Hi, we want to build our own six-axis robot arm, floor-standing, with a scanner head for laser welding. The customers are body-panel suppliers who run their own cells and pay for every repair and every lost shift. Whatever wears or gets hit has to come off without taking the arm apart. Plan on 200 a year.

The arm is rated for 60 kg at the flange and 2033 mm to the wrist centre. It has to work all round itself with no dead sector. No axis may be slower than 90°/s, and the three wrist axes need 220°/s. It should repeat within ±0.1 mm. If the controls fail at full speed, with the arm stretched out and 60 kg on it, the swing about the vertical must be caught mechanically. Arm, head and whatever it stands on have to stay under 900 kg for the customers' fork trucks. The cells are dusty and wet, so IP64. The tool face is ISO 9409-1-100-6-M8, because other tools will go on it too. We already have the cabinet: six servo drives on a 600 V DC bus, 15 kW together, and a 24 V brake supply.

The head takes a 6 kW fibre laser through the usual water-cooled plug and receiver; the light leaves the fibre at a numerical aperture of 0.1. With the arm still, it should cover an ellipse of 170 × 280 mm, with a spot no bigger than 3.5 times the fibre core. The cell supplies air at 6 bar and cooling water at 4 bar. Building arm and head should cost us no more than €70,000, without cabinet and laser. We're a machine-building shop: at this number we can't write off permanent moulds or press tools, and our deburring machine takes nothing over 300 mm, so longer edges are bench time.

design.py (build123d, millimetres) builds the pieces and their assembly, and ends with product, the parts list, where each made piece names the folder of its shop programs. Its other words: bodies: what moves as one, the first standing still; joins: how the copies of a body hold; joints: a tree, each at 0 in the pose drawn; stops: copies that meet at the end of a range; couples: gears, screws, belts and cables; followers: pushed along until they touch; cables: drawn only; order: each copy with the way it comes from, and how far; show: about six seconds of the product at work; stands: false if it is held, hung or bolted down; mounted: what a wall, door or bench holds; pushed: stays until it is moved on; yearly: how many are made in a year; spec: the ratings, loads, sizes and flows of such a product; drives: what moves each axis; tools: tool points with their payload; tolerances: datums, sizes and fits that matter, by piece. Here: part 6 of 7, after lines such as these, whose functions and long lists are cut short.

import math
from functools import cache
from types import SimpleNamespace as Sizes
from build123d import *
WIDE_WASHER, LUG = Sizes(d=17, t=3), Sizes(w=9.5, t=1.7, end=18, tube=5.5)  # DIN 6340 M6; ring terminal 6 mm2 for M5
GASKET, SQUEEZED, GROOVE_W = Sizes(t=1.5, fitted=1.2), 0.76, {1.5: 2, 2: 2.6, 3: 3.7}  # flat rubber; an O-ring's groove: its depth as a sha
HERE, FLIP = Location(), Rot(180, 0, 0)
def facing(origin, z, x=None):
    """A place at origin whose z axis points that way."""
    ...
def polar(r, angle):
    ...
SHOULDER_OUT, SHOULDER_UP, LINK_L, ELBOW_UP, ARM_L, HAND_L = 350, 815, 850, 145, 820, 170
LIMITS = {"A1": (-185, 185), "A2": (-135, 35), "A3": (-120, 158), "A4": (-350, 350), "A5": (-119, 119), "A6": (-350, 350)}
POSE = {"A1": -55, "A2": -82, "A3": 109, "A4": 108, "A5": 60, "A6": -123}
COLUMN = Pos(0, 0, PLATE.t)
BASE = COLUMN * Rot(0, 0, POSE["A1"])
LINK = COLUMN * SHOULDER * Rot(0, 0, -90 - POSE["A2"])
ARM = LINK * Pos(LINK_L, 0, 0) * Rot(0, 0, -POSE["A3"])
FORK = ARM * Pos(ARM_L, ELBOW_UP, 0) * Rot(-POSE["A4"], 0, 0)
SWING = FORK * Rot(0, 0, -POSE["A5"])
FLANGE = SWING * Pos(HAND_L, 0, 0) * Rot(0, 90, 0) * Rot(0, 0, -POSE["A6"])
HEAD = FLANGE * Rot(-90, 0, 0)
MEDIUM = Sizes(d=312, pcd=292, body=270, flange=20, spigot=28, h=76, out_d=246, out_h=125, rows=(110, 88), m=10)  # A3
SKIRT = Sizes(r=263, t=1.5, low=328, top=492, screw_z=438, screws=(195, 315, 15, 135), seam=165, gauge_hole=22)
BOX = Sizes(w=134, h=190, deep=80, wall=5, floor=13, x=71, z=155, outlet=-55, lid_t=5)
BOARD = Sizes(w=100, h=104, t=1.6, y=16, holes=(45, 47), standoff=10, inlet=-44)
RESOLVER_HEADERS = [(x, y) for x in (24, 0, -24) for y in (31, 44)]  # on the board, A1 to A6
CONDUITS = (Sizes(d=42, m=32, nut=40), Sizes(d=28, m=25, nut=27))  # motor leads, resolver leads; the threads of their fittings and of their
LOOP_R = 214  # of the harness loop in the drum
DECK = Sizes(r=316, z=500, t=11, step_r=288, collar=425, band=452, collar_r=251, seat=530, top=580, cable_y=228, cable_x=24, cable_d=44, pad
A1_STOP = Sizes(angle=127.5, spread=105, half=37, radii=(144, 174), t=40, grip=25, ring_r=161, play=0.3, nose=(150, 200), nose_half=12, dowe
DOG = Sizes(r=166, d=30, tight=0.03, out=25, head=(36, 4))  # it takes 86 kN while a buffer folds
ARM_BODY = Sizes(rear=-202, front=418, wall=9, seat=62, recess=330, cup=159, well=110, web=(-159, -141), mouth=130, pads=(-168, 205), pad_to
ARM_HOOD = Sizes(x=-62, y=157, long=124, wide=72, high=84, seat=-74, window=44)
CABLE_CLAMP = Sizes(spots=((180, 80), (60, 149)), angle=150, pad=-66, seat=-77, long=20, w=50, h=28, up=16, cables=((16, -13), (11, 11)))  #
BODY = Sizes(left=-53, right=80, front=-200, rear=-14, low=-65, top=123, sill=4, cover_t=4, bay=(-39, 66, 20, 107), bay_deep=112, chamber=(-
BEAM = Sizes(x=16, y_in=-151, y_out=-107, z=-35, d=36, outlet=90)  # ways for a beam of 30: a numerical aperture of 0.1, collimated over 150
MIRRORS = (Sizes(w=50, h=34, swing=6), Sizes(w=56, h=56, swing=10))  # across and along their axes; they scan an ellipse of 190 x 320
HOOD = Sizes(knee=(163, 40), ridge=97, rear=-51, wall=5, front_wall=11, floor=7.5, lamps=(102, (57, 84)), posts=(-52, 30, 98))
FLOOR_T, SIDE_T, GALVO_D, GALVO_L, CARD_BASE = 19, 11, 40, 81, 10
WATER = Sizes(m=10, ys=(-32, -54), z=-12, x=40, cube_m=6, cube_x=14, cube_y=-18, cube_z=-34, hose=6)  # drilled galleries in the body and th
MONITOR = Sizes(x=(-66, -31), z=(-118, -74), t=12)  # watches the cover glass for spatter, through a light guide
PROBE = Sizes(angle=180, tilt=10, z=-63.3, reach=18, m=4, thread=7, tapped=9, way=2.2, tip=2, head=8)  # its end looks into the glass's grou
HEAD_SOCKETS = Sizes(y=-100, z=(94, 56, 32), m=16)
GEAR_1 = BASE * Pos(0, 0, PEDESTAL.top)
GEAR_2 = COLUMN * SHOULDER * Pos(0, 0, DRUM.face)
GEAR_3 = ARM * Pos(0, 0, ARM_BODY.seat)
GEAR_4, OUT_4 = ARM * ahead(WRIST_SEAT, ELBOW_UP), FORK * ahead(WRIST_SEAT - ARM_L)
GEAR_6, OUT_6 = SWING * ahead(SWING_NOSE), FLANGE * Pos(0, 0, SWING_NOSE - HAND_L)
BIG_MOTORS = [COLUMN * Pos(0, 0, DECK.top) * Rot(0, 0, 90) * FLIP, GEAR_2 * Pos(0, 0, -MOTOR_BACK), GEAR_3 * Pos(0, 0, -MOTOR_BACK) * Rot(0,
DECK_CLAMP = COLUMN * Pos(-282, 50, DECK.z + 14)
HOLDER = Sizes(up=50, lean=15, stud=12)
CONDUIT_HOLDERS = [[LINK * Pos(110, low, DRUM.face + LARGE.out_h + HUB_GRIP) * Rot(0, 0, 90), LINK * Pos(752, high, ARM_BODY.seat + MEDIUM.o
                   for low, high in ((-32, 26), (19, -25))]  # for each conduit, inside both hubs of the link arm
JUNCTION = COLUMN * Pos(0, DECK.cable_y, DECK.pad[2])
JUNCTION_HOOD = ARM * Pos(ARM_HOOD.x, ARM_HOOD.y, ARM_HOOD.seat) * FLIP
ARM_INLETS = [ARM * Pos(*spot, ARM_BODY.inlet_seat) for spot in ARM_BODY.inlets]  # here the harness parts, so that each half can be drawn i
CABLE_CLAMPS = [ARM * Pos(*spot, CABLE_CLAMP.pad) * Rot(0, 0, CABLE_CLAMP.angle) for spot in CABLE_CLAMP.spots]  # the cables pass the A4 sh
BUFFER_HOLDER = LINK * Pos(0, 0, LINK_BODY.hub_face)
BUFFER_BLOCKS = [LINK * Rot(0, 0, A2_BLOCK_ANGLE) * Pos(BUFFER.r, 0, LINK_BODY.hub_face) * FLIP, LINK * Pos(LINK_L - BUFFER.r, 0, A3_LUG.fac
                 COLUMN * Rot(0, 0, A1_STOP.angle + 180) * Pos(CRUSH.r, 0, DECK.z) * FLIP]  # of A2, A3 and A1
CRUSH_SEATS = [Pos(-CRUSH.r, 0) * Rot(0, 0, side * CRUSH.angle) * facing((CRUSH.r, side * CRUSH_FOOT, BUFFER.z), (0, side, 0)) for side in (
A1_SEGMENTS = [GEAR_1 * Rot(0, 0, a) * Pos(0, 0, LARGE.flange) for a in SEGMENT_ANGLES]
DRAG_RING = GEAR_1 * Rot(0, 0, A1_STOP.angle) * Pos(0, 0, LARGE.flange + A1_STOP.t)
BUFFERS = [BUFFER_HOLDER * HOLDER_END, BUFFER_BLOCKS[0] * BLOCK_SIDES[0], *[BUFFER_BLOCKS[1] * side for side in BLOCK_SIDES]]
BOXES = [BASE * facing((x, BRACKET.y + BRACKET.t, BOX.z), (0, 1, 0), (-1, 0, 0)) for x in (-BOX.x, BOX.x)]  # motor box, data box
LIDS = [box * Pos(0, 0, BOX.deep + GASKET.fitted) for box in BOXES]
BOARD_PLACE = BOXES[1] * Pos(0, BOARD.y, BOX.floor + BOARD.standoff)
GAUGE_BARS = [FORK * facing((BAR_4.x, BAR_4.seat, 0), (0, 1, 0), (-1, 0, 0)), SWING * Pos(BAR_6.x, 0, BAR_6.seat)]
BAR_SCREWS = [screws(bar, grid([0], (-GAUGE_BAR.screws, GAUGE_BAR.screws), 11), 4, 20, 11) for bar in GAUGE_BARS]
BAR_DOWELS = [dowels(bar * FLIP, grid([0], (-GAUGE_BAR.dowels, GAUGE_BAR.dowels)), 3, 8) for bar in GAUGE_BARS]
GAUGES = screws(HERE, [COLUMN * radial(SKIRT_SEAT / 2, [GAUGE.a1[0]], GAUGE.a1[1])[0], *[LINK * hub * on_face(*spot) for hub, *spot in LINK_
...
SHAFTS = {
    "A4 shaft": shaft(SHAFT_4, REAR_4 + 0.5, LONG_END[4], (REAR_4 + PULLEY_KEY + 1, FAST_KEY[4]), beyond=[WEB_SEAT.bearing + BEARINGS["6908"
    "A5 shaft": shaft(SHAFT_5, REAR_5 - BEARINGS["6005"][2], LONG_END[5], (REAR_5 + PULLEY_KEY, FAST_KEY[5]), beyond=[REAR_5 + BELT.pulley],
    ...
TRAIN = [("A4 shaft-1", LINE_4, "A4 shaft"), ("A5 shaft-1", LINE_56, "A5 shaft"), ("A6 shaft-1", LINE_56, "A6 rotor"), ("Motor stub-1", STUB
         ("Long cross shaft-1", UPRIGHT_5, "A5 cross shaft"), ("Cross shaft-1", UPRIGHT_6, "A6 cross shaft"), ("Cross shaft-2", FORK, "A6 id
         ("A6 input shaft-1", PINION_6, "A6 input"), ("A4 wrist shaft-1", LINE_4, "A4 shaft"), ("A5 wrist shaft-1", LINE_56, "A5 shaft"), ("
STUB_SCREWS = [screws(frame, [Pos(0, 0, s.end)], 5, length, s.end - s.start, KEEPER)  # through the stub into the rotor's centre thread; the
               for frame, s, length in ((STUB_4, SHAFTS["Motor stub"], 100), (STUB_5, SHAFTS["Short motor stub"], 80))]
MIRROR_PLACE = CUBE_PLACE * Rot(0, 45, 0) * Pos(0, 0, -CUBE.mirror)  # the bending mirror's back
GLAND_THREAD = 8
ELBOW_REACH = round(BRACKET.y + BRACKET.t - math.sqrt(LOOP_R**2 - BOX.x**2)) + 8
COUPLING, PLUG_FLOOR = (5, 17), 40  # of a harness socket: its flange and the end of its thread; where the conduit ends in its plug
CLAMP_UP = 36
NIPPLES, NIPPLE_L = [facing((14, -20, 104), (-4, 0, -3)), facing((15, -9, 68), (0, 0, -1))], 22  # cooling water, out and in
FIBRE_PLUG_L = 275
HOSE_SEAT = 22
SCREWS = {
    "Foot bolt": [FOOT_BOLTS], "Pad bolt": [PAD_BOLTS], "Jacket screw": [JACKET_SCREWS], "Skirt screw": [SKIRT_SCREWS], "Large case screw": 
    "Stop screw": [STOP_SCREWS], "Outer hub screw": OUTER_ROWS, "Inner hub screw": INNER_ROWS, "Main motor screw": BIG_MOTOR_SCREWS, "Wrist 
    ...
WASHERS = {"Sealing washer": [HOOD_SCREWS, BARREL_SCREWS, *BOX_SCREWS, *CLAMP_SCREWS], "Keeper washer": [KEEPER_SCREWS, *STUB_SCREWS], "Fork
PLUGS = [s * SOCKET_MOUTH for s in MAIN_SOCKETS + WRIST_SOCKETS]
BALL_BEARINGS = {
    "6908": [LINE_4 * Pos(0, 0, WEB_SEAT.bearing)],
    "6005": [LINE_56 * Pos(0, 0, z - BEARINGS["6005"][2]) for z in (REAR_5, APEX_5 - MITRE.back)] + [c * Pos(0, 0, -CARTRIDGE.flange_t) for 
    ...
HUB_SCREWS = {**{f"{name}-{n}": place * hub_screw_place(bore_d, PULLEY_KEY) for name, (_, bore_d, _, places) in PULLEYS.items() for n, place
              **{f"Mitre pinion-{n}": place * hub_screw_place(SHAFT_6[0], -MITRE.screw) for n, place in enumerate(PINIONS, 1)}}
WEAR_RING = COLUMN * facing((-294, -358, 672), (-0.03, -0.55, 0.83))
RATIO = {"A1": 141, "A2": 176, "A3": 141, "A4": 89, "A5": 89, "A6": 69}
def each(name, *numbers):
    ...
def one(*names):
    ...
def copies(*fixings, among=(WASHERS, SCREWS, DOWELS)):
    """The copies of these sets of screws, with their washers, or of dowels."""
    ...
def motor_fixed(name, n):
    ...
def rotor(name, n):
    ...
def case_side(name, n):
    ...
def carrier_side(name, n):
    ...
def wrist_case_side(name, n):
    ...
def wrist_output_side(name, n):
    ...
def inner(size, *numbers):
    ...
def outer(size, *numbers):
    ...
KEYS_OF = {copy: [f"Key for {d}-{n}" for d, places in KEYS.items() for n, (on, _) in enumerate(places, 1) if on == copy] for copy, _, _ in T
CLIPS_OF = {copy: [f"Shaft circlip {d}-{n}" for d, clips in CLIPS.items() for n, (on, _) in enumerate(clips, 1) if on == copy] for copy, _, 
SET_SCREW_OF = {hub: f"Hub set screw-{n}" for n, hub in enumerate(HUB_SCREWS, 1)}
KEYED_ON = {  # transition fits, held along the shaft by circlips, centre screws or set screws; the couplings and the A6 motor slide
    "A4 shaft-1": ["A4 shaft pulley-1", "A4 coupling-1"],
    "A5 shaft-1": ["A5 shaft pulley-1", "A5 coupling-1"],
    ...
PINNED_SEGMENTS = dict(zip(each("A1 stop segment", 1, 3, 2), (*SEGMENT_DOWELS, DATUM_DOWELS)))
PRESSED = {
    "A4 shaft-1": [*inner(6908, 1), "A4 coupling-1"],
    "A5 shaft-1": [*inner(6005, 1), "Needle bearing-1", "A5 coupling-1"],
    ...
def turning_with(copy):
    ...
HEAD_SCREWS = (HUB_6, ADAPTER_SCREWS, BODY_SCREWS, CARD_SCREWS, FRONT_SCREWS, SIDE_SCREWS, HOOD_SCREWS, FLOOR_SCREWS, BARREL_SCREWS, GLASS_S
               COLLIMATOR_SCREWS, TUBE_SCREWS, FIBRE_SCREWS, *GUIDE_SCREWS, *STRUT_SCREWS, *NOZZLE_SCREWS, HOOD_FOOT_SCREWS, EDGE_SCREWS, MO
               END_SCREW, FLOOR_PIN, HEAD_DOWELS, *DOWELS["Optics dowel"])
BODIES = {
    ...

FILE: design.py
    "forearm": [*one("Forearm", "Motor plate", "Stop segment", "Junction hood", "Lead splitter", "Wrist housing", "A4 shaft seal", "A4 motor belt", "A5 motor belt"),
                *one("Power socket", "Data socket", "Power conduit plug", "Data conduit plug", "Web circlip"), *each("Cable clamp", 1, 2),
                *case_side("A3", 1), *wrist_case_side("Wrist", 1), *motor_fixed("Main", 3), *motor_fixed("Wrist", 1), *motor_fixed("Wrist", 2), *motor_fixed("Wrist", 3), *each("Motor plug", *range(5, 13)),
                *each("Oil plug", 3, 7, 8), *one("Port cap", "Window cover", "Window gasket", "Motor plate seal"), *outer(6908, 1), *outer(6005, 1), *each("Blanking screw", 1, 2, 3, 4), *each("Motor washer", *range(1, 9)), "Earth terminal-4", "Earth screw-4",
                *one("A3 case O-ring", "Wrist case O-ring"), "Motor O-ring-3",
                *copies(CASE_3, STOP_SCREWS, BIG_MOTOR_SCREWS[2], *SMALL_MOTOR_SCREWS, PLATE_SCREWS, CASE_4, UNIT_4, JUNCTION_HOOD_SCREWS, WINDOW_SCREWS, *CLAMP_SCREWS, STOP_DOWELS, WRIST_DOWEL)],
    "fork": [*one("Wrist fork", "Throat cap", "Centring plug", "Belt cover", "A5 wrist belt", "A6 wrist belt"), *each("Bearing cartridge", 1, 2, 3), *wrist_output_side("Wrist", 1), *wrist_output_side("Wrist", 2),
             *one("Belt cover gasket", "Throat cap O-ring", "Plug O-ring", "Fork O-ring", "Bore circlip", "Belt eccentric", "Tall belt eccentric"), *each("Wrist output O-ring", 1, 2), *each("Cartridge O-ring", 1, 2, 3), *each("Cross shaft seal", 1, 2, 3),
             *each("Gauge cartridge", 3, 4), "Fork gauge bar-1", *each("Wedge buffer", 1, 2), *each("Oil plug", 9, 10), *inner(63004, 1, 2), *outer(6005, 2, 3, 4, 5), *outer(6001, 1, 3), *outer(6805, 1, 2, 3), *inner(6812, 1),
             *copies(HUB_4, HUB_5, CAP_SCREWS, *CARTRIDGE_SCREWS, COVER_SCREWS, KEEPER_SCREWS, *TENSIONER_SCREWS, *A5_BUFFER_SCREWS, BAR_SCREWS[0], BAR_DOWELS[0])],
    "swing body": ["Swing body-1", *wrist_case_side("Wrist", 2), *wrist_case_side("A6", 1), *outer(6001, 2), *outer(6812, 1), "Wrist case O-ring-2", "A6 case O-ring-1", "Trunnion seal-1",
                   *each("Oil plug", 11, 12), "Swing gauge bar-1", "Gauge cartridge-5", "Bearing retainer-1", *copies(CASE_5, CASE_6, RETAINER_SCREWS, BAR_SCREWS[1], BAR_DOWELS[1])],
    "flange": [*one("Tool flange", "Tool adapter", "Flange dowel", "Scanner body", "Scanner floor", "Front cover", "Socket plate", "Scanner hood", "Galvanometer driver", "Lens barrel", "Focusing lens",
                    "Cover glass", "Glass gasket", "Glass holder", "Mirror cube", "Bending mirror", "Cube top plate", "Cube port plate", "Cube flange plate", "Beam tube", "Camera port", "Collimator",
                    "Collimating lens", "Fibre receiver", "Fibre plug", "Air nozzle", "Vent", "Lead-through", "Port window", "Front cover gasket", "Socket plate gasket",
                    "Flange O-ring", "Lens O-ring", "Collimator O-ring", "Top plate O-ring", "Barrel O-ring", "Floor seal", "Hood seal", "Glass monitor", "Thermal switch", "Body water plug", "Cube water plug",
                    "Receiver O-ring", "Light guide tip"),
               *[copy for name in ("Warning lamp", "Galvanometer", "Strut guide", "Strut", "Gallery plug", "Galvanometer set screw", "Tube O-ring", "Body water fitting", "Cube water fitting", "Hose coupling") for copy in each(name, 1, 2)],
               *each("Head connector", 1, 2, 3), *each("Cube O-ring", 1, 2, 3), *each("Air fitting", 1, 2), *wrist_output_side("A6", 1), *copies(*HEAD_SCREWS)],
    **{f"A{n} rotor": [f"Main motor rotor-{n}", f"A{n} input gear-1", f"Input gear screw-{n}"] for n in (1, 2, 3)},

    **{body: list(dict.fromkeys(part for copy, _, on in TRAIN if on == body for part in turning_with(copy))) for _, _, body in TRAIN},
    "A6 tensioner": outer(63004, 1),
    "A5 tensioner": outer(63004, 2),
    "x mirror": ["Galvanometer mirror-1"],
    "y mirror": ["Large galvanometer mirror-1"],
    "wear ring": ["Wear ring-1"],
    "drag ring": one("Drag ring", "Drag dog"),
}
BODIES["A5 cross shaft"].append("Pulley spacer-1")
BODIES["A4 shaft"].append("A4 pulley spacer-1")
BODIES["A6 rotor"] += inner(6001, 1)
BODIES["A5 input"] += inner(6001, 3)
BODIES["A4 rotor"] += copies(STUB_SCREWS[0])
BODIES["A5 rotor"] += copies(STUB_SCREWS[1])
JOINS = [[part, host, "press"] for host, parts in PRESSED.items() for part in parts] + [
    ["Bending mirror-1", "Cube port plate-1", "glue"],  # it lies on the milled face, and is bonded round its rim
    ["Camera port-1", "Cube port plate-1", "glue"], ["Port window-1", "Camera port-1", "glue"],
    ["Lead splitter-1", "Forearm-1", "snap"],
]


# ---- Joints and drives
def at(frame, x=0, y=0, z=0):
    return (frame * Pos(x, y, z)).position


def way(frame, x=0, y=0, z=1):
    return (at(frame, x, y, z) - frame.position).normalized()


def hinge(name, on, moves, frame, **more):
    return {"name": name, "type": "hinge", "on": on, "moves": moves, "at": at(frame), "axis": way(frame), **more}


def axis(name, on, moves, frame):
    return hinge(name, on, moves, frame * FLIP, range=[limit - POSE[name] for limit in LIMITS[name]])


DRAG_SWING = round(A1_STOP.spread - A1_STOP.half - math.degrees(math.asin((DOG.d + DOG.tight) / 2 / DOG.r)), 2)
JOINTS = [  # the controller keeps the ranges; buffers stand two degrees beyond those of A1, A2, A3 and A5
    axis("A1", "base", "column", GEAR_1), axis("A2", "column", "link arm", GEAR_2), axis("A3", "link arm", "forearm", GEAR_3),
    axis("A4", "forearm", "fork", GEAR_4), axis("A5", "fork", "swing body", FORK), axis("A6", "swing body", "flange", FLANGE),
    *[hinge(f"A{n} rotor", on, f"A{n} rotor", BIG_MOTORS[n - 1]) for n, on in ((1, "column"), (2, "column"), (3, "forearm"))],
    *[hinge(body, on, body, frame * Pos(0, 0, SHAFTS[copy[:-2]].keys[1])) for (copy, frame, body), on in zip(TRAIN, ("forearm", "fork", "fork", "forearm", "forearm", "fork", "fork", "swing body", "fork", "swing body"))],
    *[hinge(name, "fork", name, frame) for name, frame in zip(("A6 tensioner", "A5 tensioner"), BALL_BEARINGS["63004"])],
    *[hinge(name, "flange", name, frame, range=[-m.swing, m.swing]) for name, frame, m in zip(("x mirror", "y mirror"), GALVOS, MIRRORS)],
    hinge("wear ring", "link arm", "wear ring", WEAR_RING, slack=True),  # it turns on the conduit, which swings between column and link arm
    hinge("drag ring", "base", "drag ring", DRAG_RING, range=[-DRAG_SWING, DRAG_SWING]),
]


def reduction(follows, drive, sense, *between):
    return {"follows": follows, "drive": drive, "ratio": sense * RATIO[drive], "between": between, "unit": True}


COUPLES = [
    reduction("A1 rotor", "A1", 1, "A1 input gear-1", "Large reducer carrier-1"),
    reduction("A2 rotor", "A2", -1, "A2 input gear-1", "Large reducer carrier-2"),
    reduction("A3 rotor", "A3", 1, "A3 input gear-1", "A3 reducer carrier-1"),
    reduction("A4 shaft", "A4", 1, "A4 reducer eccentric-1", "Wrist reducer output-1"),
    reduction("A5 input", "A5", -1, "A5 reducer eccentric-1", "Wrist reducer case-2"),
    reduction("A6 input", "A6", 1, "A6 reducer eccentric-1", "A6 reducer output-1"),
    {"follows": "A4 rotor", "drive": "A4 shaft", "between": ["Motor pulley-1", "A4 shaft pulley-1"], "belt": "A4 motor belt-1"},
    {"follows": "A5 cross shaft", "drive": "A5 input", "between": ["Cross shaft pulley-1", "A5 input pulley-1"], "belt": "A5 wrist belt-1"},
    {"follows": "A5 shaft", "drive": "A5 cross shaft", "ratio": -1, "between": ["Mitre wheel-1", "Mitre wheel-2"]},
    {"follows": "A5 rotor", "drive": "A5 shaft", "between": ["Motor pulley-2", "A5 shaft pulley-1"], "belt": "A5 motor belt-1"},
    {"follows": "A6 idler", "drive": "A6 input", "ratio": 1, "between": ["Mitre wheel-4", "Mitre pinion-2"]},
    {"follows": "A6 cross shaft", "drive": "A6 idler", "between": ["Cross shaft pulley-2", "A6 idler pulley-1"], "belt": "A6 wrist belt-1"},
    {"follows": "A6 rotor", "drive": "A6 cross shaft", "ratio": -1, "between": ["Mitre pinion-1", "Mitre wheel-3"]},
    {"follows": "A6 tensioner", "drive": "A6 idler", "between": [*outer(63004, 1), "A6 idler pulley-1"], "belt": "A6 wrist belt-1", "crossed": True},  # it runs on the belt's back
    {"follows": "A5 tensioner", "drive": "A5 input", "between": [*outer(63004, 2), "A5 input pulley-1"], "belt": "A5 wrist belt-1", "crossed": True},  # it runs on the belt's back
]


def drive(joint, motor, n, rated, peak, speed, **more):
    return {"joint": joint, "by": [f"{motor} motor stator-{n}", rotor(motor, n)], "rated": rated, "peak": peak, "speed": speed, "brake": True, **more}


# Rated torque: the motor's at standstill, times the ratio, at 85 % (main axes) or 75 % (wrist); the reducers limit the peak
DRIVES = [
    drive("A1", "Main", 1, 2600, 6500, 128), drive("A2", "Main", 2, 3290, 8000, 102), drive("A3", "Main", 3, 2600, 5300, 128),
    drive("A4", "Wrist", 1, 267, 700, 260), drive("A5", "Wrist", 2, 267, 700, 245, **{"with": "A4"}),
    drive("A6", "Wrist", 3, 200, 500, 322, **{"with": "A4"}),  # its motor turns with A5 as well
    *[{"joint": name, "by": [f"Galvanometer-{n}", *BODIES[name]], "rated": 0.1, "peak": 0.5, "speed": 600} for n, name in enumerate(("x mirror", "y mirror"), 1)],
]


# ---- Order of assembly
def put(names, frame, travel, towards=(0, 0, 1)):
    return {"put": [names] if isinstance(names, str) else names, "from": way(frame, *towards), "travel": travel}


def under(names, frame, travel):
    return put(names, frame, travel, (0, 0, -1))


def threaded_in(name, *moves):
    """Straight moves from the piece's place outward, each (frame, x, y, z)."""
    return {"put": [name], "path": [at(frame, *move) - frame.position for frame, *move in moves]}


def tighten(*fixings, reach=30):
    steps = []
    for f in fixings:
        parallel = (way(f.places[0]) - way(f.places[-1])).length < 0.01
        for names in filter(None, (copies(f, among=[table]) for table in (WASHERS, SCREWS))):
            steps += [put(names, f.places[0], f.length + reach)] if parallel else [put(name, place, f.length + reach) for name, place in zip(names, f.places)]
    return steps


def press_in(*sets):
    return [put(copies(pins), pins.places[0], pins.length + 10) for pins in sets]


def pinned_group(name, pins):
    return group(name, first(name), *press_in(pins))


def group(name, *steps):
    return {"group": name, "steps": list(steps)}


def first(*names):
    return {"put": list(names)}


def bearing(size, n):
    return inner(size, n) + outer(size, n)


def keys(copy, *ends):
    return put([KEYS_OF[copy][k] for k in ends], next(frame for name, frame, _ in TRAIN if name == copy), 20, (1, 0, 0))


def belt(name):
    return {"put": [name], "in_place": "threaded"}  # endless: laid slack over the flanged pulley, and slid onto the plain one


def set_screw(hub):
    return put(SET_SCREW_OF[hub], HUB_SCREWS[hub], 40)


def motor(name, n):
    return [*motor_fixed(name, n), rotor(name, n)]


def main_motor(n, travel, *more):
    frame = BIG_MOTORS[n - 1]
    return [group(f"A{n} motor", first(*motor("Main", n)), put(f"Motor O-ring-{n}", frame, 70), put(f"A{n} input gear-1", frame, 70), *tighten(GEAR_SCREWS[n - 1], reach=120), *more),
            under(f"@A{n} motor", frame, travel)]


def main_reducer_in(name, n, joint, frame, travel):
    return [group(f"A{joint} reducer", first(*case_side(name, n), *carrier_side(name, n)), under(f"{name} case O-ring-{n}", frame, 30), put(f"Hub O-ring-{joint}", frame, 20)),
            put(f"@A{joint} reducer", frame, travel)]


def wrist_reducer_in(name, n, joint, face_ring, frame, travel):
    unit = [*wrist_case_side(name, n), *wrist_output_side(name, n), f"A{joint} reducer eccentric-1"]
    return [group(f"A{joint} reducer", first(*unit), under(f"{name} case O-ring-{n}", frame, 20), put(face_ring, frame, 20)), put(f"@A{joint} reducer", frame, travel)]


def cartridge(n, copy, *inserts, spacers=()):
    (pulley, wheel), (shoulder, clip) = KEYED_ON[copy], CLIPS_OF[copy]
    return [group(f"cross shaft {n}", first(copy), *[under(name, FORK, 30) for name in inserts], put(shoulder, FORK, 50), put(bearing(6805, n), FORK, 50), keys(copy, 1),
                  put(wheel, FORK, 40), put(clip, FORK, 20)),
            group(f"cartridge {n}", first(f"Bearing cartridge-{n}"), put([f"Cartridge O-ring-{n}", f"Cross shaft seal-{n}"], FORK, 40), put(f"@cross shaft {n}", FORK, 100),
                  under(bearing(6005, n + 2), FORK, 60), *[under(name, FORK, 50) for name in spacers], keys(copy, 0), under(pulley, FORK, 40), set_screw(pulley)),
            under(f"@cartridge {n}", FORK, 100), *tighten(CARTRIDGE_SCREWS[n - 1])]


def belt_motor(n, copy, frame):
    """The motor goes in with its pulley, slid toward the shafts, while a hand in the window holds the belt open."""
    return [group(f"stub {n}", first(copy), keys(copy, 0, 1), put(f"Motor pulley-{n}", frame, 40), set_screw(f"Motor pulley-{n}")),
            group(f"belt motor {n}", first(*motor("Wrist", n)), put(f"@stub {n}", frame, 80), *tighten(STUB_SCREWS[n - 1])), under(f"@belt motor {n}", frame, 90),
            under(each("Motor washer", *range(4 * n - 3, 4 * n + 1)), frame, 200), *tighten(SMALL_MOTOR_SCREWS[n - 1])]


def tensioner(n, eccentric):
    return [group(f"tensioner {n}", first(eccentric), under(bearing(63004, n), FORK, 30)), under(f"@tensioner {n}", FORK, 60), *tighten(TENSIONER_SCREWS[n - 1])]


def oil_plugs(*numbers):
    return [put(f"Oil plug-{n}", OIL_PLUGS[n - 1], 30) for n in numbers]


def buffers(*numbers):
    return [put(f"Stop buffer-{n}", BUFFERS[n - 1], 30) for n in numbers]


def gauge_bar_on(name, n, gauge):
    return [pinned_group(name, BAR_DOWELS[n]), put(f"@{name}", GAUGE_BARS[n], 30), *tighten(BAR_SCREWS[n]), put(f"Gauge cartridge-{gauge}", GAUGE_BARS[n], 40)]


def long_shaft(n, *more):
    return group(f"A{n} shaft", first(f"A{n} shaft-1"), keys(f"A{n} shaft-1", 1), put(f"A{n} coupling-1", LINE_4, 60), *more)


def rear_pulley(n, frame, side):
    """Through the forearm's open rear; the set screw is turned toward the other motors to be tightened."""
    return [threaded_in(KEYS_OF[f"A{n} shaft-1"][0], (frame, 8, 0, 0), (frame, 0, 0, -60)), under(f"A{n} shaft pulley-1", LINE_4, 60),
            threaded_in(SET_SCREW_OF[f"A{n} shaft pulley-1"], (frame, 0, side * 24, 0), (frame, 0, 0, -50))]


WRIST_ORDER = [  # on a bench, where it is filled and tested
    first("Wrist housing-1"), put("A4 shaft seal-1", LINE_4, 60), *oil_plugs(7, 8), *press_in(WRIST_DOWEL),
    group("A4 wrist shaft", first("A4 wrist shaft-1"), put("A5 shaft seal-1", LINE_4, 20), under("Large needle bearing-1", LINE_4, 30), put(CLIPS_OF["A4 wrist shaft-1"][0], LINE_4, 80), keys("A4 wrist shaft-1", 1)),
    put("@A4 wrist shaft", LINE_4, 120), keys("A4 wrist shaft-1", 0), *wrist_reducer_in("Wrist", 1, 4, "Wrist output O-ring-1", LINE_4, 90), *tighten(UNIT_4), put(copies(CASE_4), LINE_4, 130),
    put(CLIPS_OF["A4 wrist shaft-1"][1], LINE_4, 30),
    group("fork", first("Wrist fork-1"), under("Fork O-ring-1", LINE_4, 20)), put("@fork", LINE_4, 60), *tighten(HUB_4), *oil_plugs(9, 10), *gauge_bar_on("Fork gauge bar-1", 0, 3),
    group("A5 wrist shaft", first("A5 wrist shaft-1"), under("Needle bearing-4", LINE_4, 30), put("Needle bearing-2", LINE_4, 30), put("Inner shaft seal-1", LINE_4, 20),
          put(CLIPS_OF["A5 wrist shaft-1"][0], LINE_4, 60), put(bearing(6005, 2), LINE_4, 60), keys("A5 wrist shaft-1", 1), put("Mitre wheel-1", LINE_4, 50), put(CLIPS_OF["A5 wrist shaft-1"][1], LINE_4, 20)),
    put("@A5 wrist shaft", LINE_4, 620), keys("A5 wrist shaft-1", 0),
    *[threaded_in(f"Keeper washer-{n}", (FORK, 11, 0, 0), (FORK, 0, 0, side * 8), (FORK, 380, 0, 0)) for n, side in ((1, 1), (2, -1))], put(each("Keeper screw", 1, 2), LINE_4, 380),
    group("A6 wrist shaft", first("A6 wrist shaft-1"), put(CLIPS_OF["A6 wrist shaft-1"][0], LINE_4, 110), keys("A6 wrist shaft-1", 1), put("Mitre pinion-1", LINE_4, 100), set_screw("Mitre pinion-1"),
          put(CLIPS_OF["A6 wrist shaft-1"][1:3], LINE_4, 80), put(bearing(6001, 1), LINE_4, 30), put(CLIPS_OF["A6 wrist shaft-1"][3], LINE_4, 30), put("Throat cap-1", LINE_4, 30),
          {"put": ["Bore circlip-1"], "in_place": "opened"},  # hung on the shaft before the bearing, and now squeezed into its groove
          under("Throat cap O-ring-1", LINE_4, 420)),
    put("@A6 wrist shaft", LINE_4, 640), keys("A6 wrist shaft-1", 0), *tighten(CAP_SCREWS), put(each("Wedge buffer", 1, 2), LINE_4, 220), *tighten(*A5_BUFFER_SCREWS),
    *cartridge(1, "Long cross shaft-1", spacers=["Pulley spacer-1"]), *cartridge(2, "Cross shaft-1", "End cover-1"),
    group("swing body", first("Swing body-1"), *oil_plugs(11, 12), under("Trunnion seal-1", SWING, 40),
          group("A6 input", first("A6 input shaft-1"), under(CLIPS_OF["A6 input shaft-1"][0], PINION_6, 50), under(bearing(6001, 2), PINION_6, 50), put(CLIPS_OF["A6 input shaft-1"][1], PINION_6, 60),
                keys("A6 input shaft-1", 0, 1)),
          put("@A6 input", PINION_6, 100),
          group("A6 pinion", first("Mitre pinion-2"), set_screw("Mitre pinion-2")),  # tightened from above once the pinion is on its shaft
          threaded_in("@A6 pinion", (SWING, -30, 0, 0), (SWING, 0, 0, 100)), under(bearing(6812, 1), SWING, 30), under("Bearing retainer-1", SWING, 20), *tighten(RETAINER_SCREWS),
          *wrist_reducer_in("Wrist", 2, 5, "Wrist output O-ring-2", SWING, 60), *tighten(CASE_5),
          *wrist_reducer_in("A6", 1, 6, "Flange O-ring-1", GEAR_6, 70), *tighten(CASE_6), put(CLIPS_OF["A6 input shaft-1"][2], PINION_6, 30), *gauge_bar_on("Swing gauge bar-1", 1, 5)),
    put("@swing body", LINE_4, 200), *cartridge(3, "Cross shaft-2", "Inner shaft seal-2", "Needle bearing-3"),
    group("A5 input", first("A5 input shaft-1"), keys("A5 input shaft-1", 1), put(CLIPS_OF["A5 input shaft-1"][:2], FORK, 30), put(bearing(6001, 3), FORK, 20),
          put(CLIPS_OF["A5 input shaft-1"][2], FORK, 20)),
    put("@A5 input", FORK, 260),
    group("centring plug", first("Centring plug-1"), under("Plug O-ring-1", FORK, 30)), put("@centring plug", FORK, 50), *tighten(HUB_5), put("Gauge cartridge-4", FORK, 50),
    keys("A5 input shaft-1", 0), belt("A6 wrist belt-1"), *tensioner(1, "Belt eccentric-1"), under("A5 input pulley-1", FORK, 40), set_screw("A5 input pulley-1"), belt("A5 wrist belt-1"),
    *tensioner(2, "Tall belt eccentric-1"), under("Belt cover gasket-1", FORK, 60), under("Belt cover-1", FORK, 60), *tighten(COVER_SCREWS), put("Tool flange-1", FLANGE, 30), *tighten(HUB_6),
]
ORDER = [
    first("Floor plate-1"), put("Base frame-1", BASE, 100), put(each("Foot washer", *range(1, 7)), BASE, 40), *tighten(FOOT_BOLTS),
    *main_reducer_in("Large", 1, 1, BASE, 100), *[step for name, pins in PINNED_SEGMENTS.items() for step in (pinned_group(name, pins), put(f"@{name}", BASE, 180))], *tighten(CASE_1, SEGMENT_SCREWS),
    group("drag ring", first("Drag ring-1"), put("Drag dog-1", BASE, 80)), put("@drag ring", BASE, 130), *oil_plugs(1), put("Box bracket-1", BASE, 60), *tighten(BRACKET_SCREWS),
    *[step for n, side in ((1, 1), (2, -1)) for step in (group(f"box {n}", first(f"Connector box-{n}"), under(f"Conduit elbow-{n}", BOXES[0], 40)), put(f"@box {n}", BOXES[0], 250, (side, 0, 0)))],
    *tighten(*BOX_SCREWS, reach=80), put("Earth terminal-1", BOXES[0], 80), *tighten(EARTH_SCREWS[0], BOARD_POSTS, reach=80), put("Resolver board-1", BOXES[1], 90), *tighten(BOARD_SCREWS, reach=80),
    put(each("Box gasket", 1, 2), BOXES[0], 20), put(one("Motor box lid", "Data box lid"), BOXES[0], 30), *tighten(*LID_SCREWS),
    put(one("Motor cable connector", "Data cable connector"), BOXES[0], 40), *tighten(INLET_SCREWS, DATA_SCREWS),
    group("column", first("Column-1"), put(each("Pad washer", 1, 2, 3, 4), GEAR_2, 30), *tighten(PAD_BOLTS), put(["Harness junction-1", "Conduit clamp-1", "Earth terminal-2"], COLUMN, 300),
          *tighten(JUNCTION_SCREWS, EARTH_SCREWS[1]), under("Oil plug-2", GEAR_2, 120), put("Oil plug-6", COLUMN, 220),
          group("A1 buffers", first("A1 buffer block-1"), *press_in(BLOCK_DOWELS[2]), *[put(f"Crush buffer-{n}", BUFFER_BLOCKS[2] * seat, 30) for n, seat in enumerate(CRUSH_SEATS, 1)]),
          under("@A1 buffers", COLUMN, 100), *tighten(BLOCK_SCREWS[2])),
    put("@column", COLUMN, 300), *tighten(OUTER_ROWS[0], INNER_ROWS[0]),
    group("rear jacket", first("Rear jacket-1"), *[put(f"Jacket strap-{n}", STRAPS[n - 1], 30, (-1, 0, 0)) for n in (2, 3)], *tighten(STRAP_SCREWS[1])), put("@rear jacket", BASE, 400, (-1, 0, 0)),
    group("side jacket", first("Side jacket-1"), put("Jacket strap-1", STRAPS[0], 30, (-1, 0, 0)), put("Strap screw-1", STRAP_SCREWS[0].places[0], 30)), put("@side jacket", BASE, 400, (1, 0, 0)),
    put("Strap screw-2", STRAP_SCREWS[0].places[1], 30), put("Front jacket-1", STRAPS[2], 500, (0, 1, 0)), *tighten(JACKET_SCREWS, STRAP_SCREWS[2]),
    *[put(f"Skirt-{n}", Rot(0, 0, SKIRT.seam), 600, (0, side, 0)) for n, side in ((1, 1), (2, -1))], *tighten(SKIRT_SCREWS), put("Long gauge cartridge-1", GAUGES.places[0], 100),
    *main_motor(1, 480, put(each("Motor plug", 1, 2), PLUGS[0], 60)), *tighten(BIG_MOTOR_SCREWS[0]),
    *main_reducer_in("Large", 2, 2, GEAR_2, 250), *tighten(CASE_2), *main_motor(2, 200), *tighten(BIG_MOTOR_SCREWS[1]),
    group("link arm", first("Link arm-1"), put(each("Gauge cartridge", 1, 2), LINK, 40), pinned_group("Buffer holder-1", HOLDER_DOWELS), under("@Buffer holder-1", LINK, 40),
          *[step for n in (1, 2) for step in (pinned_group(f"Buffer block-{n}", BLOCK_DOWELS[n - 1]), under(f"@Buffer block-{n}", LINK, 40))], *tighten(HOLDER_SCREWS, *BLOCK_SCREWS[:2]),
          *buffers(1, 2, 3, 4), put([*each("Oil plug", 4, 5), "Earth terminal-3"], LINK, 160), *tighten(EARTH_SCREWS[2], reach=150)),
    put("@link arm", LINK, 200), *tighten(OUTER_ROWS[1], INNER_ROWS[1]),
    group("forearm", first("Forearm-1"), *main_reducer_in("A3", 1, 3, ARM, 120), pinned_group("Stop segment-1", STOP_DOWELS), put("@Stop segment-1", ARM, 150), *tighten(CASE_3, STOP_SCREWS),
          under("Oil plug-3", ARM, 110), *main_motor(3, 200), *tighten(BIG_MOTOR_SCREWS[2]), put(one("Power socket", "Data socket", "Port cap"), ARM, 30),
          *[put(f"Blanking screw-{n}", place, 20) for n, place in enumerate(ARM_SIDE_PLUGS, 1)], under("Lead splitter-1", ARM, 70), under("Junction hood-1", ARM, 100), *tighten(JUNCTION_HOOD_SCREWS),
          *[threaded_in(f"Cable clamp-{n}", (ARM, 0, 0, 45), (ARM, 0, ELBOW_UP - y, 0), (ARM, 400, 0, 0)) for n, (_, y) in enumerate(CABLE_CLAMP.spots, 1)], *tighten(*CLAMP_SCREWS)),
    under("@forearm", ARM, 150), *tighten(OUTER_ROWS[2], INNER_ROWS[2]), put(one("Power conduit plug", "Data conduit plug"), ARM, 20),
    *[threaded_in(f"{name} conduit holder-{n}", (LINK, 0, 0, HOLDER.stud + 8), (LINK, inward, 0, 0), (LINK, 0, 0, 150)) for name in ("Power", "Data") for n, inward in ((1, -30), (2, 30))],
    long_shaft(4, under(CLIPS_OF["A4 shaft-1"], LINE_4, 60), under(bearing(6908, 1), LINE_4, 60)), under("@A4 shaft", LINE_4, 650), under(one("Web circlip", "A4 pulley spacer"), LINE_4, 70),
    *rear_pulley(4, LINE_4, -1), belt("A4 motor belt-1"),
    long_shaft(5, under("Needle bearing-1", LINE_4, 170)), put("@A5 shaft", LINE_4, 660), under(CLIPS_OF["A5 shaft-1"], LINE_4, 50), *rear_pulley(5, LINE_56, 1),
    under(bearing(6005, 1), LINE_4, 30), belt("A5 motor belt-1"), long_shaft(6), put("@A6 shaft", LINE_4, 690), keys("A6 shaft-1", 0),
    group("motor plate", first("Motor plate-1"), put(["Motor plate seal-1", "Earth terminal-4"], LINE_4, 60), *tighten(EARTH_SCREWS[3])), under("@motor plate", LINE_4, 80), *tighten(PLATE_SCREWS),
    under(motor("Wrist", 3), LINE_4, 220), *tighten(SMALL_MOTOR_SCREWS[2]), *belt_motor(1, "Motor stub-1", STUB_4), *belt_motor(2, "Short motor stub-1", STUB_5),
    under("Window gasket-1", ARM, 30), under("Window cover-1", ARM, 30), *tighten(WINDOW_SCREWS),
    group("wrist", *WRIST_ORDER), put("@wrist", LINE_4, 160),  # its shafts slide into the couplings; then its captive screws are tightened through the flute
    *[put(f"Motor plug-{n}", place, 14) for n, place in enumerate(PLUGS[2:], 3)],
    put("Wear ring-1", LINK, 100),  # slid onto its conduit before the harness is drawn in
    put("Flange dowel-1", FLANGE, 30), pinned_group("Tool adapter-1", HEAD_DOWELS), put("@Tool adapter-1", FLANGE, 40), *tighten(ADAPTER_SCREWS),
    group("scanner", first("Scanner body-1"), put("Body water plug-1", BODY_PLUG, 20), put(each("Body water fitting", 1, 2), SIDE_PLATE, 20),
          put("Galvanometer driver-1", FLANGE, 130), *tighten(CARD_SCREWS, reach=120),
          under(["Galvanometer-1", "Galvanometer mirror-1"], HEAD, 160), put(["Galvanometer-2", "Large galvanometer mirror-1"], GALVOS[1], 110),
          *[put(f"Galvanometer set screw-{n}", place, 50) for n, place in enumerate(GALVO_GRUBS, 1)], put(one("Lead-through", "Hood seal"), HOOD_PLACE, 60), put("Scanner hood-1", HOOD_PLACE, 70),
          *tighten(HOOD_SCREWS), put(each("Warning lamp", 1, 2), FLANGE, 40), put("Socket plate gasket-1", SIDE_PLATE, 20), put("Socket plate-1", SIDE_PLATE, 30), *tighten(SIDE_SCREWS),
          put(each("Head connector", 1, 2, 3), SIDE_PLATE, 40),
          group("floor", first("Scanner floor-1"), put("Floor seal-1", HEAD, 20), under("Barrel O-ring-1", HEAD, 20), *tighten(EDGE_SCREWS, END_SCREW), *press_in(FLOOR_PIN),
                put("Glass monitor-1", FLANGE, 20), *tighten(MONITOR_SCREWS)),
          group("lens", first("Lens barrel-1"), put("Lens O-ring-1", HEAD, 60), put("Focusing lens-1", HEAD, 60), put("@floor", HEAD, 50), *tighten(BARREL_SCREWS),
                under("Glass gasket-1", HEAD, 20), under("Cover glass-1", HEAD, 20), under("Glass holder-1", HEAD, 20), *tighten(GLASS_SCREWS)),
          under("@lens", HEAD, 40), *tighten(FLOOR_SCREWS, HOOD_FOOT_SCREWS), put("Vent-1", VENT, 30), put("Light guide tip-1", GLASS_PROBE, 30),
          group("nozzle", first("Air nozzle-1"), put("Gallery plug-1", GALLERY_PLUG, 20), under("Gallery plug-2", GALLERY_PLUG, 20), put(each("Air fitting", 1, 2), NOZZLE_PLACE, 20),
                put(each("Strut", 1, 2), NOZZLE_PLACE, 20, (1, 0, 0)), *tighten(*NOZZLE_SCREWS), put(each("Strut guide", 1, 2), SIDE_PLATE, 40), *tighten(*STRUT_SCREWS)),
          under("@nozzle", HEAD, 100), *tighten(*GUIDE_SCREWS),
          group("tube", first("Beam tube-1"), *press_in(*TUBE_DOWELS), put("Tube O-ring-1", SIDE_PLATE, 20), put("Cube flange plate-1", SIDE_PLATE, 30)),
          put("Tube O-ring-2", SIDE_PLATE, 100), put("@tube", SIDE_PLATE, 100), *tighten(TUBE_SCREWS),

          group("cube", first("Mirror cube-1"), *press_in(*CUBE_DOWELS), put("Cube water plug-1", CUBE_PLUG, 20), put([*each("Cube water fitting", 1, 2), "Thermal switch-1"], THERMAL_SWITCH, 20),
                *tighten(CUBE_FRONT_SCREWS), *[put(f"Cube O-ring-{n}", face, 20) for n, face in enumerate((CUBE_TOP, CUBE_LEFT, CUBE_RIGHT), 1)]),
          group("top plate", first("Cube top plate-1"), *press_in(COLLIMATOR_DOWELS), put("Top plate O-ring-1", HEAD, 20)),
          group("collimator", first("Collimator-1"), under("Collimator O-ring-1", HEAD, 20), under("Collimating lens-1", HEAD, 20), under("@top plate", HEAD, 20), *tighten(COLLIMATOR_SCREWS),
                under("@cube", HEAD, 20), *tighten(CUBE_TOP_SCREWS), put("Receiver O-ring-1", HEAD, 20), put(one("Fibre receiver", "Fibre plug"), HEAD, 20),
                *[threaded_in(name, (FIBRE_PLACE, 0, 0, 20), (FIBRE_PLACE, *polar(30, 45 + 90 * k), 0)) for k, name in enumerate(copies(FIBRE_SCREWS))]),
          put("@collimator", SIDE_PLATE, 60),
          group("bending mirror", first("Cube port plate-1"), group("port", first("Camera port-1"), under("Port window-1", CUBE_LEFT, 20)), put("@port", CUBE_LEFT, 30),
                put("Bending mirror-1", MIRROR_PLACE, 20)),
          put("@bending mirror", CUBE_LEFT, 90), *tighten(CUBE_TIE_SCREWS)),
    put("@scanner", FLANGE, 60), *tighten(BODY_SCREWS, reach=120), put("Front cover gasket-1", FLANGE, 20), put("Front cover-1", FLANGE, 30), *tighten(FRONT_SCREWS),
    put(each("Hose coupling", 1, 2), HEAD, 50),
]


# ---- Cables
def cable(d, finish, *legs):
    return {"d": d, "finish": finish, "through": [point for leg in legs for point in leg]}


def via(body, frame, *points):
    """Points in that frame: (x, y, z), or (x, y, z, direction)."""
    return [[body, at(frame, *p[:3]), *[way(frame, *d) for d in p[3:]]] for p in points]


def into(body, frame, z):
    return via(body, frame, (0, 0, z, (0, 0, -1)))


def out_of(body, frame, z):
    return via(body, frame, (0, 0, z, (0, 0, 1)))


def held(conduit, hub):
    """Through that holder in the link arm, toward the elbow."""
    return via("link arm", CONDUIT_HOLDERS[conduit][hub] * Pos(0, 0, HOLDER.up) * Rot(HOLDER.lean, 0, 0), (0, 0, 0, (0, 1 if hub else -1, 0)))


def clamped(n):
    """Through both clamps in the forearm, toward the splitter."""
    c = CABLE_CLAMP
    return [point for place in CABLE_CLAMPS for point in via("forearm", place, *[(side * c.long / 2, c.cables[n][1], c.up, (1, 0, 0)) for side in (-1, 1)])]


def drum_loop(side, turn):
    """Out of an elbow, round the pedestal, back over itself and up through the deck; side 1 goes anticlockwise."""
    mouth = BOXES[side < 0] * Pos(0, BOX.outlet, -ELBOW_REACH) * Rot(0, 0, 90 - 90 * side) * Rot(0, 110, 0)
    rear = 90 + POSE["A1"]

    def round_at(body, angle, z, run, rise=0):
        return via(body, COLUMN * Rot(0, 0, angle), (LOOP_R, 0, z, (0, side * run, rise)))

    low = [round_at("base", a, 90, 1) for a in range(rear + side * 60, turn, side * 30)]
    high = [round_at("column", a, 360, -1) for a in range(turn, 90 + side * 45, -side * 30)]
    return [via("base", mouth, (0, 0, 36, (0, 0, 1))), *low, round_at("base", turn, 90, 1), round_at("base", turn + side * 38, 225, 0, 1), *high, round_at("column", 90 + side * 36, 360, -1),
            via("column", COLUMN, (-side * DECK.cable_x, DECK.cable_y, DECK.z, (0, 0, 1)), (-side * DECK.cable_x, DECK.cable_y, DECK.pad[2], (0, 0, 1)))]


def lead(n, body, start, *legs):
    """To plug n: odd ones carry the motor's phases, earth and brake, even ones its resolver and thermistor."""
    return cable(11 if n % 2 else 8, "black rubber", start, *legs, into(body, PLUGS[n - 1], 54))


def from_junction(y, z):
    return via("column", JUNCTION, (54, y, z, (1, 0, 0)))


def from_splitter(y, z):
    return via("forearm", JUNCTION_HOOD, (-26, y, z, (-1, 0, 0)), (-66, y, z, (-1, 0, 0)))


BUNDLE = [Vector(x, -125, z) for x, z in ((-622, 917), (-601, 846), (-569, 745), (-538, 585), (-514, 494), (-486, 413), (-454, 356), (-406, 296))]
HOSE_PAIR = HEAD * facing((-350, -130, 215), (4, 0, -5))


def overhead(dx, dy):
    return via("flange", HEAD, *[tuple(p + (dx, dy, dx / 3)) for p in BUNDLE])


def tape(frame, d, r, turns, pitch):
    return cable(d, "black rubber", via("flange", frame, *[(*polar(r, 45 * n), n * pitch / 8) for n in range(8 * turns + 1)]))


def wrap(k, turns, pitch):
    """Tape wound round the bundle, upward from its k-th point."""
    return tape(HEAD * facing(BUNDLE[k] + (3, -3, 0), tuple(BUNDLE[k - 1] - BUNDLE[k])), 6, 19, turns, pitch)


def taped(side):
    """One of the two air hoses, where they are taped together."""
    return via("flange", HOSE_PAIR, *[(5.5 * side, 0, z, (0, 0, 1)) for z in (0, 50)])


def in_head(d, *points):
    return cable(d, "grey rubber", via("flange", HEAD, *points))


def earth(n, body, *legs):
    return cable(4.5, "#a8c020 plastic", *legs, via(body, EARTHS[n - 1], (LUG.end, 0, LUG.tube / 2, BACKWARD)))


def through_wall(d, z, *onward):
    """From the driver to the lead-through, and on from its other side."""
    ends = [(BODY.right + x, LEAD_WAY.position.Y, z, (1, 0, 0)) for x in (-GLAND_THREAD, 6)]
    return in_head(d, (37.5, -100, z), ends[0]), in_head(d, ends[1], *onward)


BACKWARD, HOSE, WATER_HOSE = (-1, 0, 0), "#1f66d6 plastic", "#a9abb8 plastic"
TO_LINK_ARM = [via("column", JUNCTION, (-54, 24, 30, BACKWARD)), via("column", COLUMN, (-215, 195, 562)), via("column", DECK_CLAMP, (0, 0, CLAMP_UP, (0, -1, 0))),
               via("column", COLUMN, (-288, -170, 544), (-291, -290, 594)), via("wear ring", WEAR_RING, (0, 0, 0, (0, 0, 1))), via("link arm", LINK, (-45, -54, 294), (45, -40, 272))]
CABLES = [
    cable(CONDUITS[0].d, "black plastic", *drum_loop(1, 203)),
    cable(CONDUITS[1].d, "black plastic", *drum_loop(-1, -68)),
    cable(CONDUITS[0].d, "black plastic", *TO_LINK_ARM,
          held(0, 0), via("link arm", LINK, (200, -26, 242), (450, 8, 245), (670, 26, 256)), held(0, 1), via("link arm", LINK, (835, 0, 322), (856, -65, 338), (851, -145, 322), (843, -225, 268)),
          into("forearm", ARM_INLETS[0], PLUG_FLOOR)),
    cable(CONDUITS[1].d, "black plastic", via("column", JUNCTION, (-54, 6, 72, BACKWARD)), via("column", COLUMN, (-175, 180, 590), (-236, 50, 558), (-244, -90, 552), (-248, -200, 562), (-254, -285, 620)),
          via("link arm", LINK, (-120, 4, 268), (-40, -8, 272), (45, 10, 266)), held(1, 0), via("link arm", LINK, (200, 18, 228), (450, 0, 204), (660, -20, 246)), held(1, 1),
          via("link arm", LINK, (804, -44, 298), (818, -90, 328), (814, -150, 312), (818, -205, 250)),
          into("forearm", ARM_INLETS[1], PLUG_FLOOR)),
    cable(CABLE_CLAMP.cables[0][0], "black rubber", into("forearm", ARM_INLETS[0], -GLAND_THREAD),
          via("forearm", ARM, (*ARM_BODY.inlets[0], 55, (0, 0, -1)), (258, 75, -19)), clamped(0), via("forearm", ARM, (ARM_HOOD.x + 21, 165, -42, BACKWARD))),
    cable(CABLE_CLAMP.cables[1][0], "black rubber", into("forearm", ARM_INLETS[1], -GLAND_THREAD),
          via("forearm", ARM, (*ARM_BODY.inlets[1], 50, (0, 0, -1)), (219, 44, -8, (0, 0, -1))), clamped(1), via("forearm", ARM, (ARM_HOOD.x + 21, 148, -42, BACKWARD))),
    cable(22, "black rubber", via("base", LIDS[0], (0, -43, -9, (0, 0, -1))), into("base", BOXES[0] * Pos(0, BOX.outlet), -20)),
    cable(5, "grey rubber", via("base", LIDS[1], (0, 0, -7, (0, 0, -1))), into("base", BOARD_PLACE * Pos(0, BOARD.inlet), BOARD.t)),
    *[cable(4, "grey rubber", via("base", BOARD_PLACE, (x, y, BOARD.t, (0, 0, 1))), via("base", BOXES[1], (x / 2 + 6, 0, 24 + y, (0, -1, 0))),
            *[into("base", BOXES[1] * Pos(x / 4, BOX.outlet + 19 - y / 2), z) for z in (BOX.floor + 8, -20)]) for x, y in RESOLVER_HEADERS],
    earth(1, "base", via("base", LIDS[0], (8, 40, -9, (0, 0, -1))), via("base", BOXES[0], (30, 25, 28))),
    earth(2, "column", via("column", JUNCTION, (34, 50, 24, (0, 1, 0)), (50, 80, 14))),
    earth(3, "link arm", *TO_LINK_ARM, held(0, 0), via("link arm", LINK, (160, -20, 232), (135, -6.5, 210))),  # in the thick conduit
    earth(4, "forearm", via("forearm", ARM, (ARM_HOOD.x - 21, 152, -40, BACKWARD), (-112, 125, -42), (-132, 94, -44), (-170, 88, -44), (-192, 81, -42))),
    lead(1, "column", via("column", JUNCTION, (-20, 0, 100, (0, 0, 1))), via("column", COLUMN, (-20, 222, 800), (-60, 175, 870), (-110, 120, 850))),
    lead(2, "column", via("column", JUNCTION, (10, 0, 100, (0, 0, 1))), via("column", COLUMN, (5, 222, 830), (-50, 175, 915), (-110, 120, 895))),
    lead(3, "column", from_junction(0, 60), via("column", COLUMN, (170, 160, 680), (190, 0, 810), (182, -150, 905))),
    lead(4, "column", from_junction(25, 60), via("column", COLUMN, (195, 175, 680), (222, 0, 810), (226, -150, 905))),
    lead(5, "forearm", from_splitter(7, 49), via("forearm", ARM, (-170, 125, -128))),
    lead(6, "forearm", from_splitter(7, 63), via("forearm", ARM, (-165, 125, -165))),
    lead(7, "forearm", from_splitter(7, 35), via("forearm", ARM, (-205, 90, -115), (-230, 10, -100))),
    lead(8, "forearm", from_splitter(-7, 63), via("forearm", ARM, (-235, 100, -140), (-285, 0, -112))),
    lead(9, "forearm", from_splitter(7, 18), via("forearm", ARM, (-215, 138, -92))),
    lead(10, "forearm", from_splitter(-7, 46), via("forearm", ARM, (-255, 145, -108))),
    lead(11, "forearm", from_splitter(-7, 14), via("forearm", ARM, (-215, 195, -108), (-280, 220, -118))),
    lead(12, "forearm", from_splitter(-7, 30), via("forearm", ARM, (-225, 195, -130), (-320, 220, -128))),
    cable(11, "#ead62c plastic", via("flange", HEAD, (-636, -135, 912), (-610, -138, 832), (-582, -140, 741), (-552, -145, 611), (-536, -147, 548), (-492, -150, 516), (-424, -147, 531), (-338, -147, 542),
                                     (-250, -147, 524), (-186, -147, 482)), into("flange", FIBRE_PLACE, FIBRE_PLUG_L)),
    cable(10, HOSE, overhead(-6, -8), taped(-1), via("flange", HEAD, (-272, -156, 89), (-246, -185, -10), (-208, -180, -100), (-157, -170, -173)), into("flange", AIR_INLETS[0], 22)),
    cable(10, HOSE, overhead(-6, 4), taped(1), via("flange", HEAD, (-283, -92, 118), (-254, -70, 45), (-196, -58, -25), (-128, -50, -96), (-104, -49, -193)), into("flange", AIR_INLETS[1], 22)),
    cable(10, "black rubber", overhead(6, -8), via("flange", HEAD, (-308, -122, 254), (-223, -108, 222), (-178, -96, 170), (-186, -92, 118)), into("flange", HEAD_PLUGS[0], 68)),
    cable(10, "black rubber", overhead(6, 4), via("flange", HEAD, (-352, -112, 241), (-270, -98, 212), (-215, -84, 160), (-200, -84, 88)), into("flange", HEAD_PLUGS[1], 68)),
    cable(9, "#8d90a3 plastic", overhead(16, -2), via("flange", HEAD, (-330, -112, 285), (-260, -90, 270), (-222, -70, 215), (-240, -70, 109), (-222, -84, 48)), into("flange", HEAD_PLUGS[2], 68)),
    wrap(1, 5, 10), wrap(3, 3, 10), wrap(7, 11, 7), *[tape(HOSE_PAIR * Pos(0, 0, z), 4, 12.5, 4, 4.5) for z in (0, 32)],
    *[in_head(4, (BODY.left + 6 - GASKET.fitted, HEAD_SOCKETS.y, z, (1, 0, 0)), (-10.5, HEAD_SOCKETS.y, pad, (1, 0, 0))) for z, pad in zip(HEAD_SOCKETS.z, (79, 56, 48))],
    in_head(4, (BEAM.x, -103, 78), (BEAM.x, -128, 96), (*at(HEAD.inverse() * GALVO_NOSES[0], z=GALVO_L), (0, 0, -1))),
    *through_wall(4, 54, (132, -110, 24), (151, BEAM.y_out, -16), (*at(HEAD.inverse() * GALVO_NOSES[1], z=GALVO_L), BACKWARD)),
    *[wire for z, pad in zip(HOOD.lamps[1], (60, 65)) for pole in (-1, 1)
      for wire in through_wall(1.6, pad + pole, (100, -132, pad + pole), (HOOD.lamps[0], -176.5, z + 3 * pole, (0, -1, 0)))],
    # Cooling water, 2 l/min from the laser's chiller: through the body, the cube and the fibre receiver, and back
    cable(WATER.hose, WATER_HOSE, overhead(9, -18), out_of("flange", HOSE_COUPLINGS[0], -15), out_of("flange", HOSE_COUPLINGS[0], 15),
          via("flange", HEAD, (-310, -105, 228), (-245, -60, 165), (-175, -36, 70), (-128, -32, 2)), into("flange", BODY_PORTS[0], HOSE_SEAT)),
    cable(WATER.hose, WATER_HOSE, out_of("flange", BODY_PORTS[1], HOSE_SEAT), via("flange", HEAD, (-112, -52, -22), (-138, -58, -58)), into("flange", CUBE_PORTS[0], HOSE_SEAT)),
    cable(WATER.hose, WATER_HOSE, out_of("flange", CUBE_PORTS[1], HOSE_SEAT), via("flange", HEAD, (-166, -64, -48), (-130, -92, -8), (-88, -140, 18), (-104, -160, 70), (-116, -162, 140)),
          into("flange", FIBRE_PLACE * NIPPLES[1], NIPPLE_L)),
    cable(WATER.hose, "black plastic", overhead(0, -17), out_of("flange", HOSE_COUPLINGS[1], -15), out_of("flange", HOSE_COUPLINGS[1], 15),
          via("flange", HEAD, (-275, -168, 210), (-210, -171, 214)), into("flange", FIBRE_PLACE * NIPPLES[0], NIPPLE_L)),
    # The thermal switch and the glass monitor, to the laser's interlock
    *[cable(2, "grey rubber", overhead(8 + x, 12), via("flange", HEAD, (x - 325, -92, 238), (x - 232, -56, 160), (x - 170, -60, 30)), into("flange", THERMAL_SWITCH * Pos(0, x), 8)) for x in (-1.5, 1.5)],
    cable(3, "grey rubber", overhead(12, 11), via("flange", HEAD, (-320, -90, 242), (-222, -50, 160), (-150, -70, 10), (-112, -96, -60), (-100, -150, -92), (-90, -198, -96),
                                                  (MONITOR.x[0], BODY.front - MONITOR.t / 2, -96, (1, 0, 0)))),
    # The light guide, from the cover glass's rim to the back of the monitor
    cable(PROBE.way, "black plastic", out_of("flange", GLASS_PROBE, PROBE.head), via("flange", HEAD, (-84, -122, -140, (0, -1, 0.1)), (-68, -141, -137), (-49, -157, -135, (0.6, -0.8, 0)), (-44, BODY.front, -110, (0, -1, 0)))),
]

# ---- Tolerances
def dowelled(frame, pressed=(), located=(), position=0.02):
    """Round dowels only go in together if their holes lie this close to their places."""
    holes = [dowel_mouths(pins, frame, driven) for sets, driven in ((pressed, True), (located, False)) for pins in sets]
    return {"features": [{"at": at(p, z=2 - depth), "position": position} for mouths, depth in holes for p in mouths]}


TOLERANCES = {
    "Base frame": dowelled(BASE, located=[DATUM_DOWELS]), "A1 stop segment": dowelled(A1_SEGMENTS[1], [DATUM_DOWELS]),
    "Column": dowelled(COLUMN, located=BLOCK_DOWELS[2:]), "A1 buffer block": dowelled(BUFFER_BLOCKS[2], BLOCK_DOWELS[2:]),
    "Link arm": dowelled(LINK, located=[HOLDER_DOWELS]), "Buffer holder": dowelled(BUFFER_HOLDER, [HOLDER_DOWELS]),
    "Forearm": dowelled(ARM, located=[STOP_DOWELS]), "Stop segment": dowelled(GEAR_3 * Pos(0, 0, MEDIUM.flange), [STOP_DOWELS]),
    "Wrist fork": dowelled(FORK, located=BAR_DOWELS[:1]), "Fork gauge bar": dowelled(GAUGE_BARS[0], BAR_DOWELS[:1]),
    "Swing body": dowelled(SWING, located=BAR_DOWELS[1:]), "Swing gauge bar": dowelled(GAUGE_BARS[1], BAR_DOWELS[1:]),
    "Scanner body": dowelled(HEAD, located=[HEAD_DOWELS, TUBE_DOWELS[1]], position=0.03), "Tool adapter": dowelled(FLANGE, [HEAD_DOWELS]),
    "Cube flange plate": dowelled(CUBE_RIGHT, located=[CUBE_DOWELS[2], TUBE_DOWELS[0]]), "Beam tube": dowelled(CUBE_RIGHT * ON_PLATE, TUBE_DOWELS),
    "Cube port plate": dowelled(CUBE_LEFT, located=[CUBE_DOWELS[1]]), "Mirror cube": dowelled(CUBE_PLACE, CUBE_DOWELS),
    "Collimator": dowelled(CUBE_TOP * ON_PLATE, located=[COLLIMATOR_DOWELS]), "Cube top plate": dowelled(CUBE_TOP, [COLLIMATOR_DOWELS], CUBE_DOWELS[:1]),
}
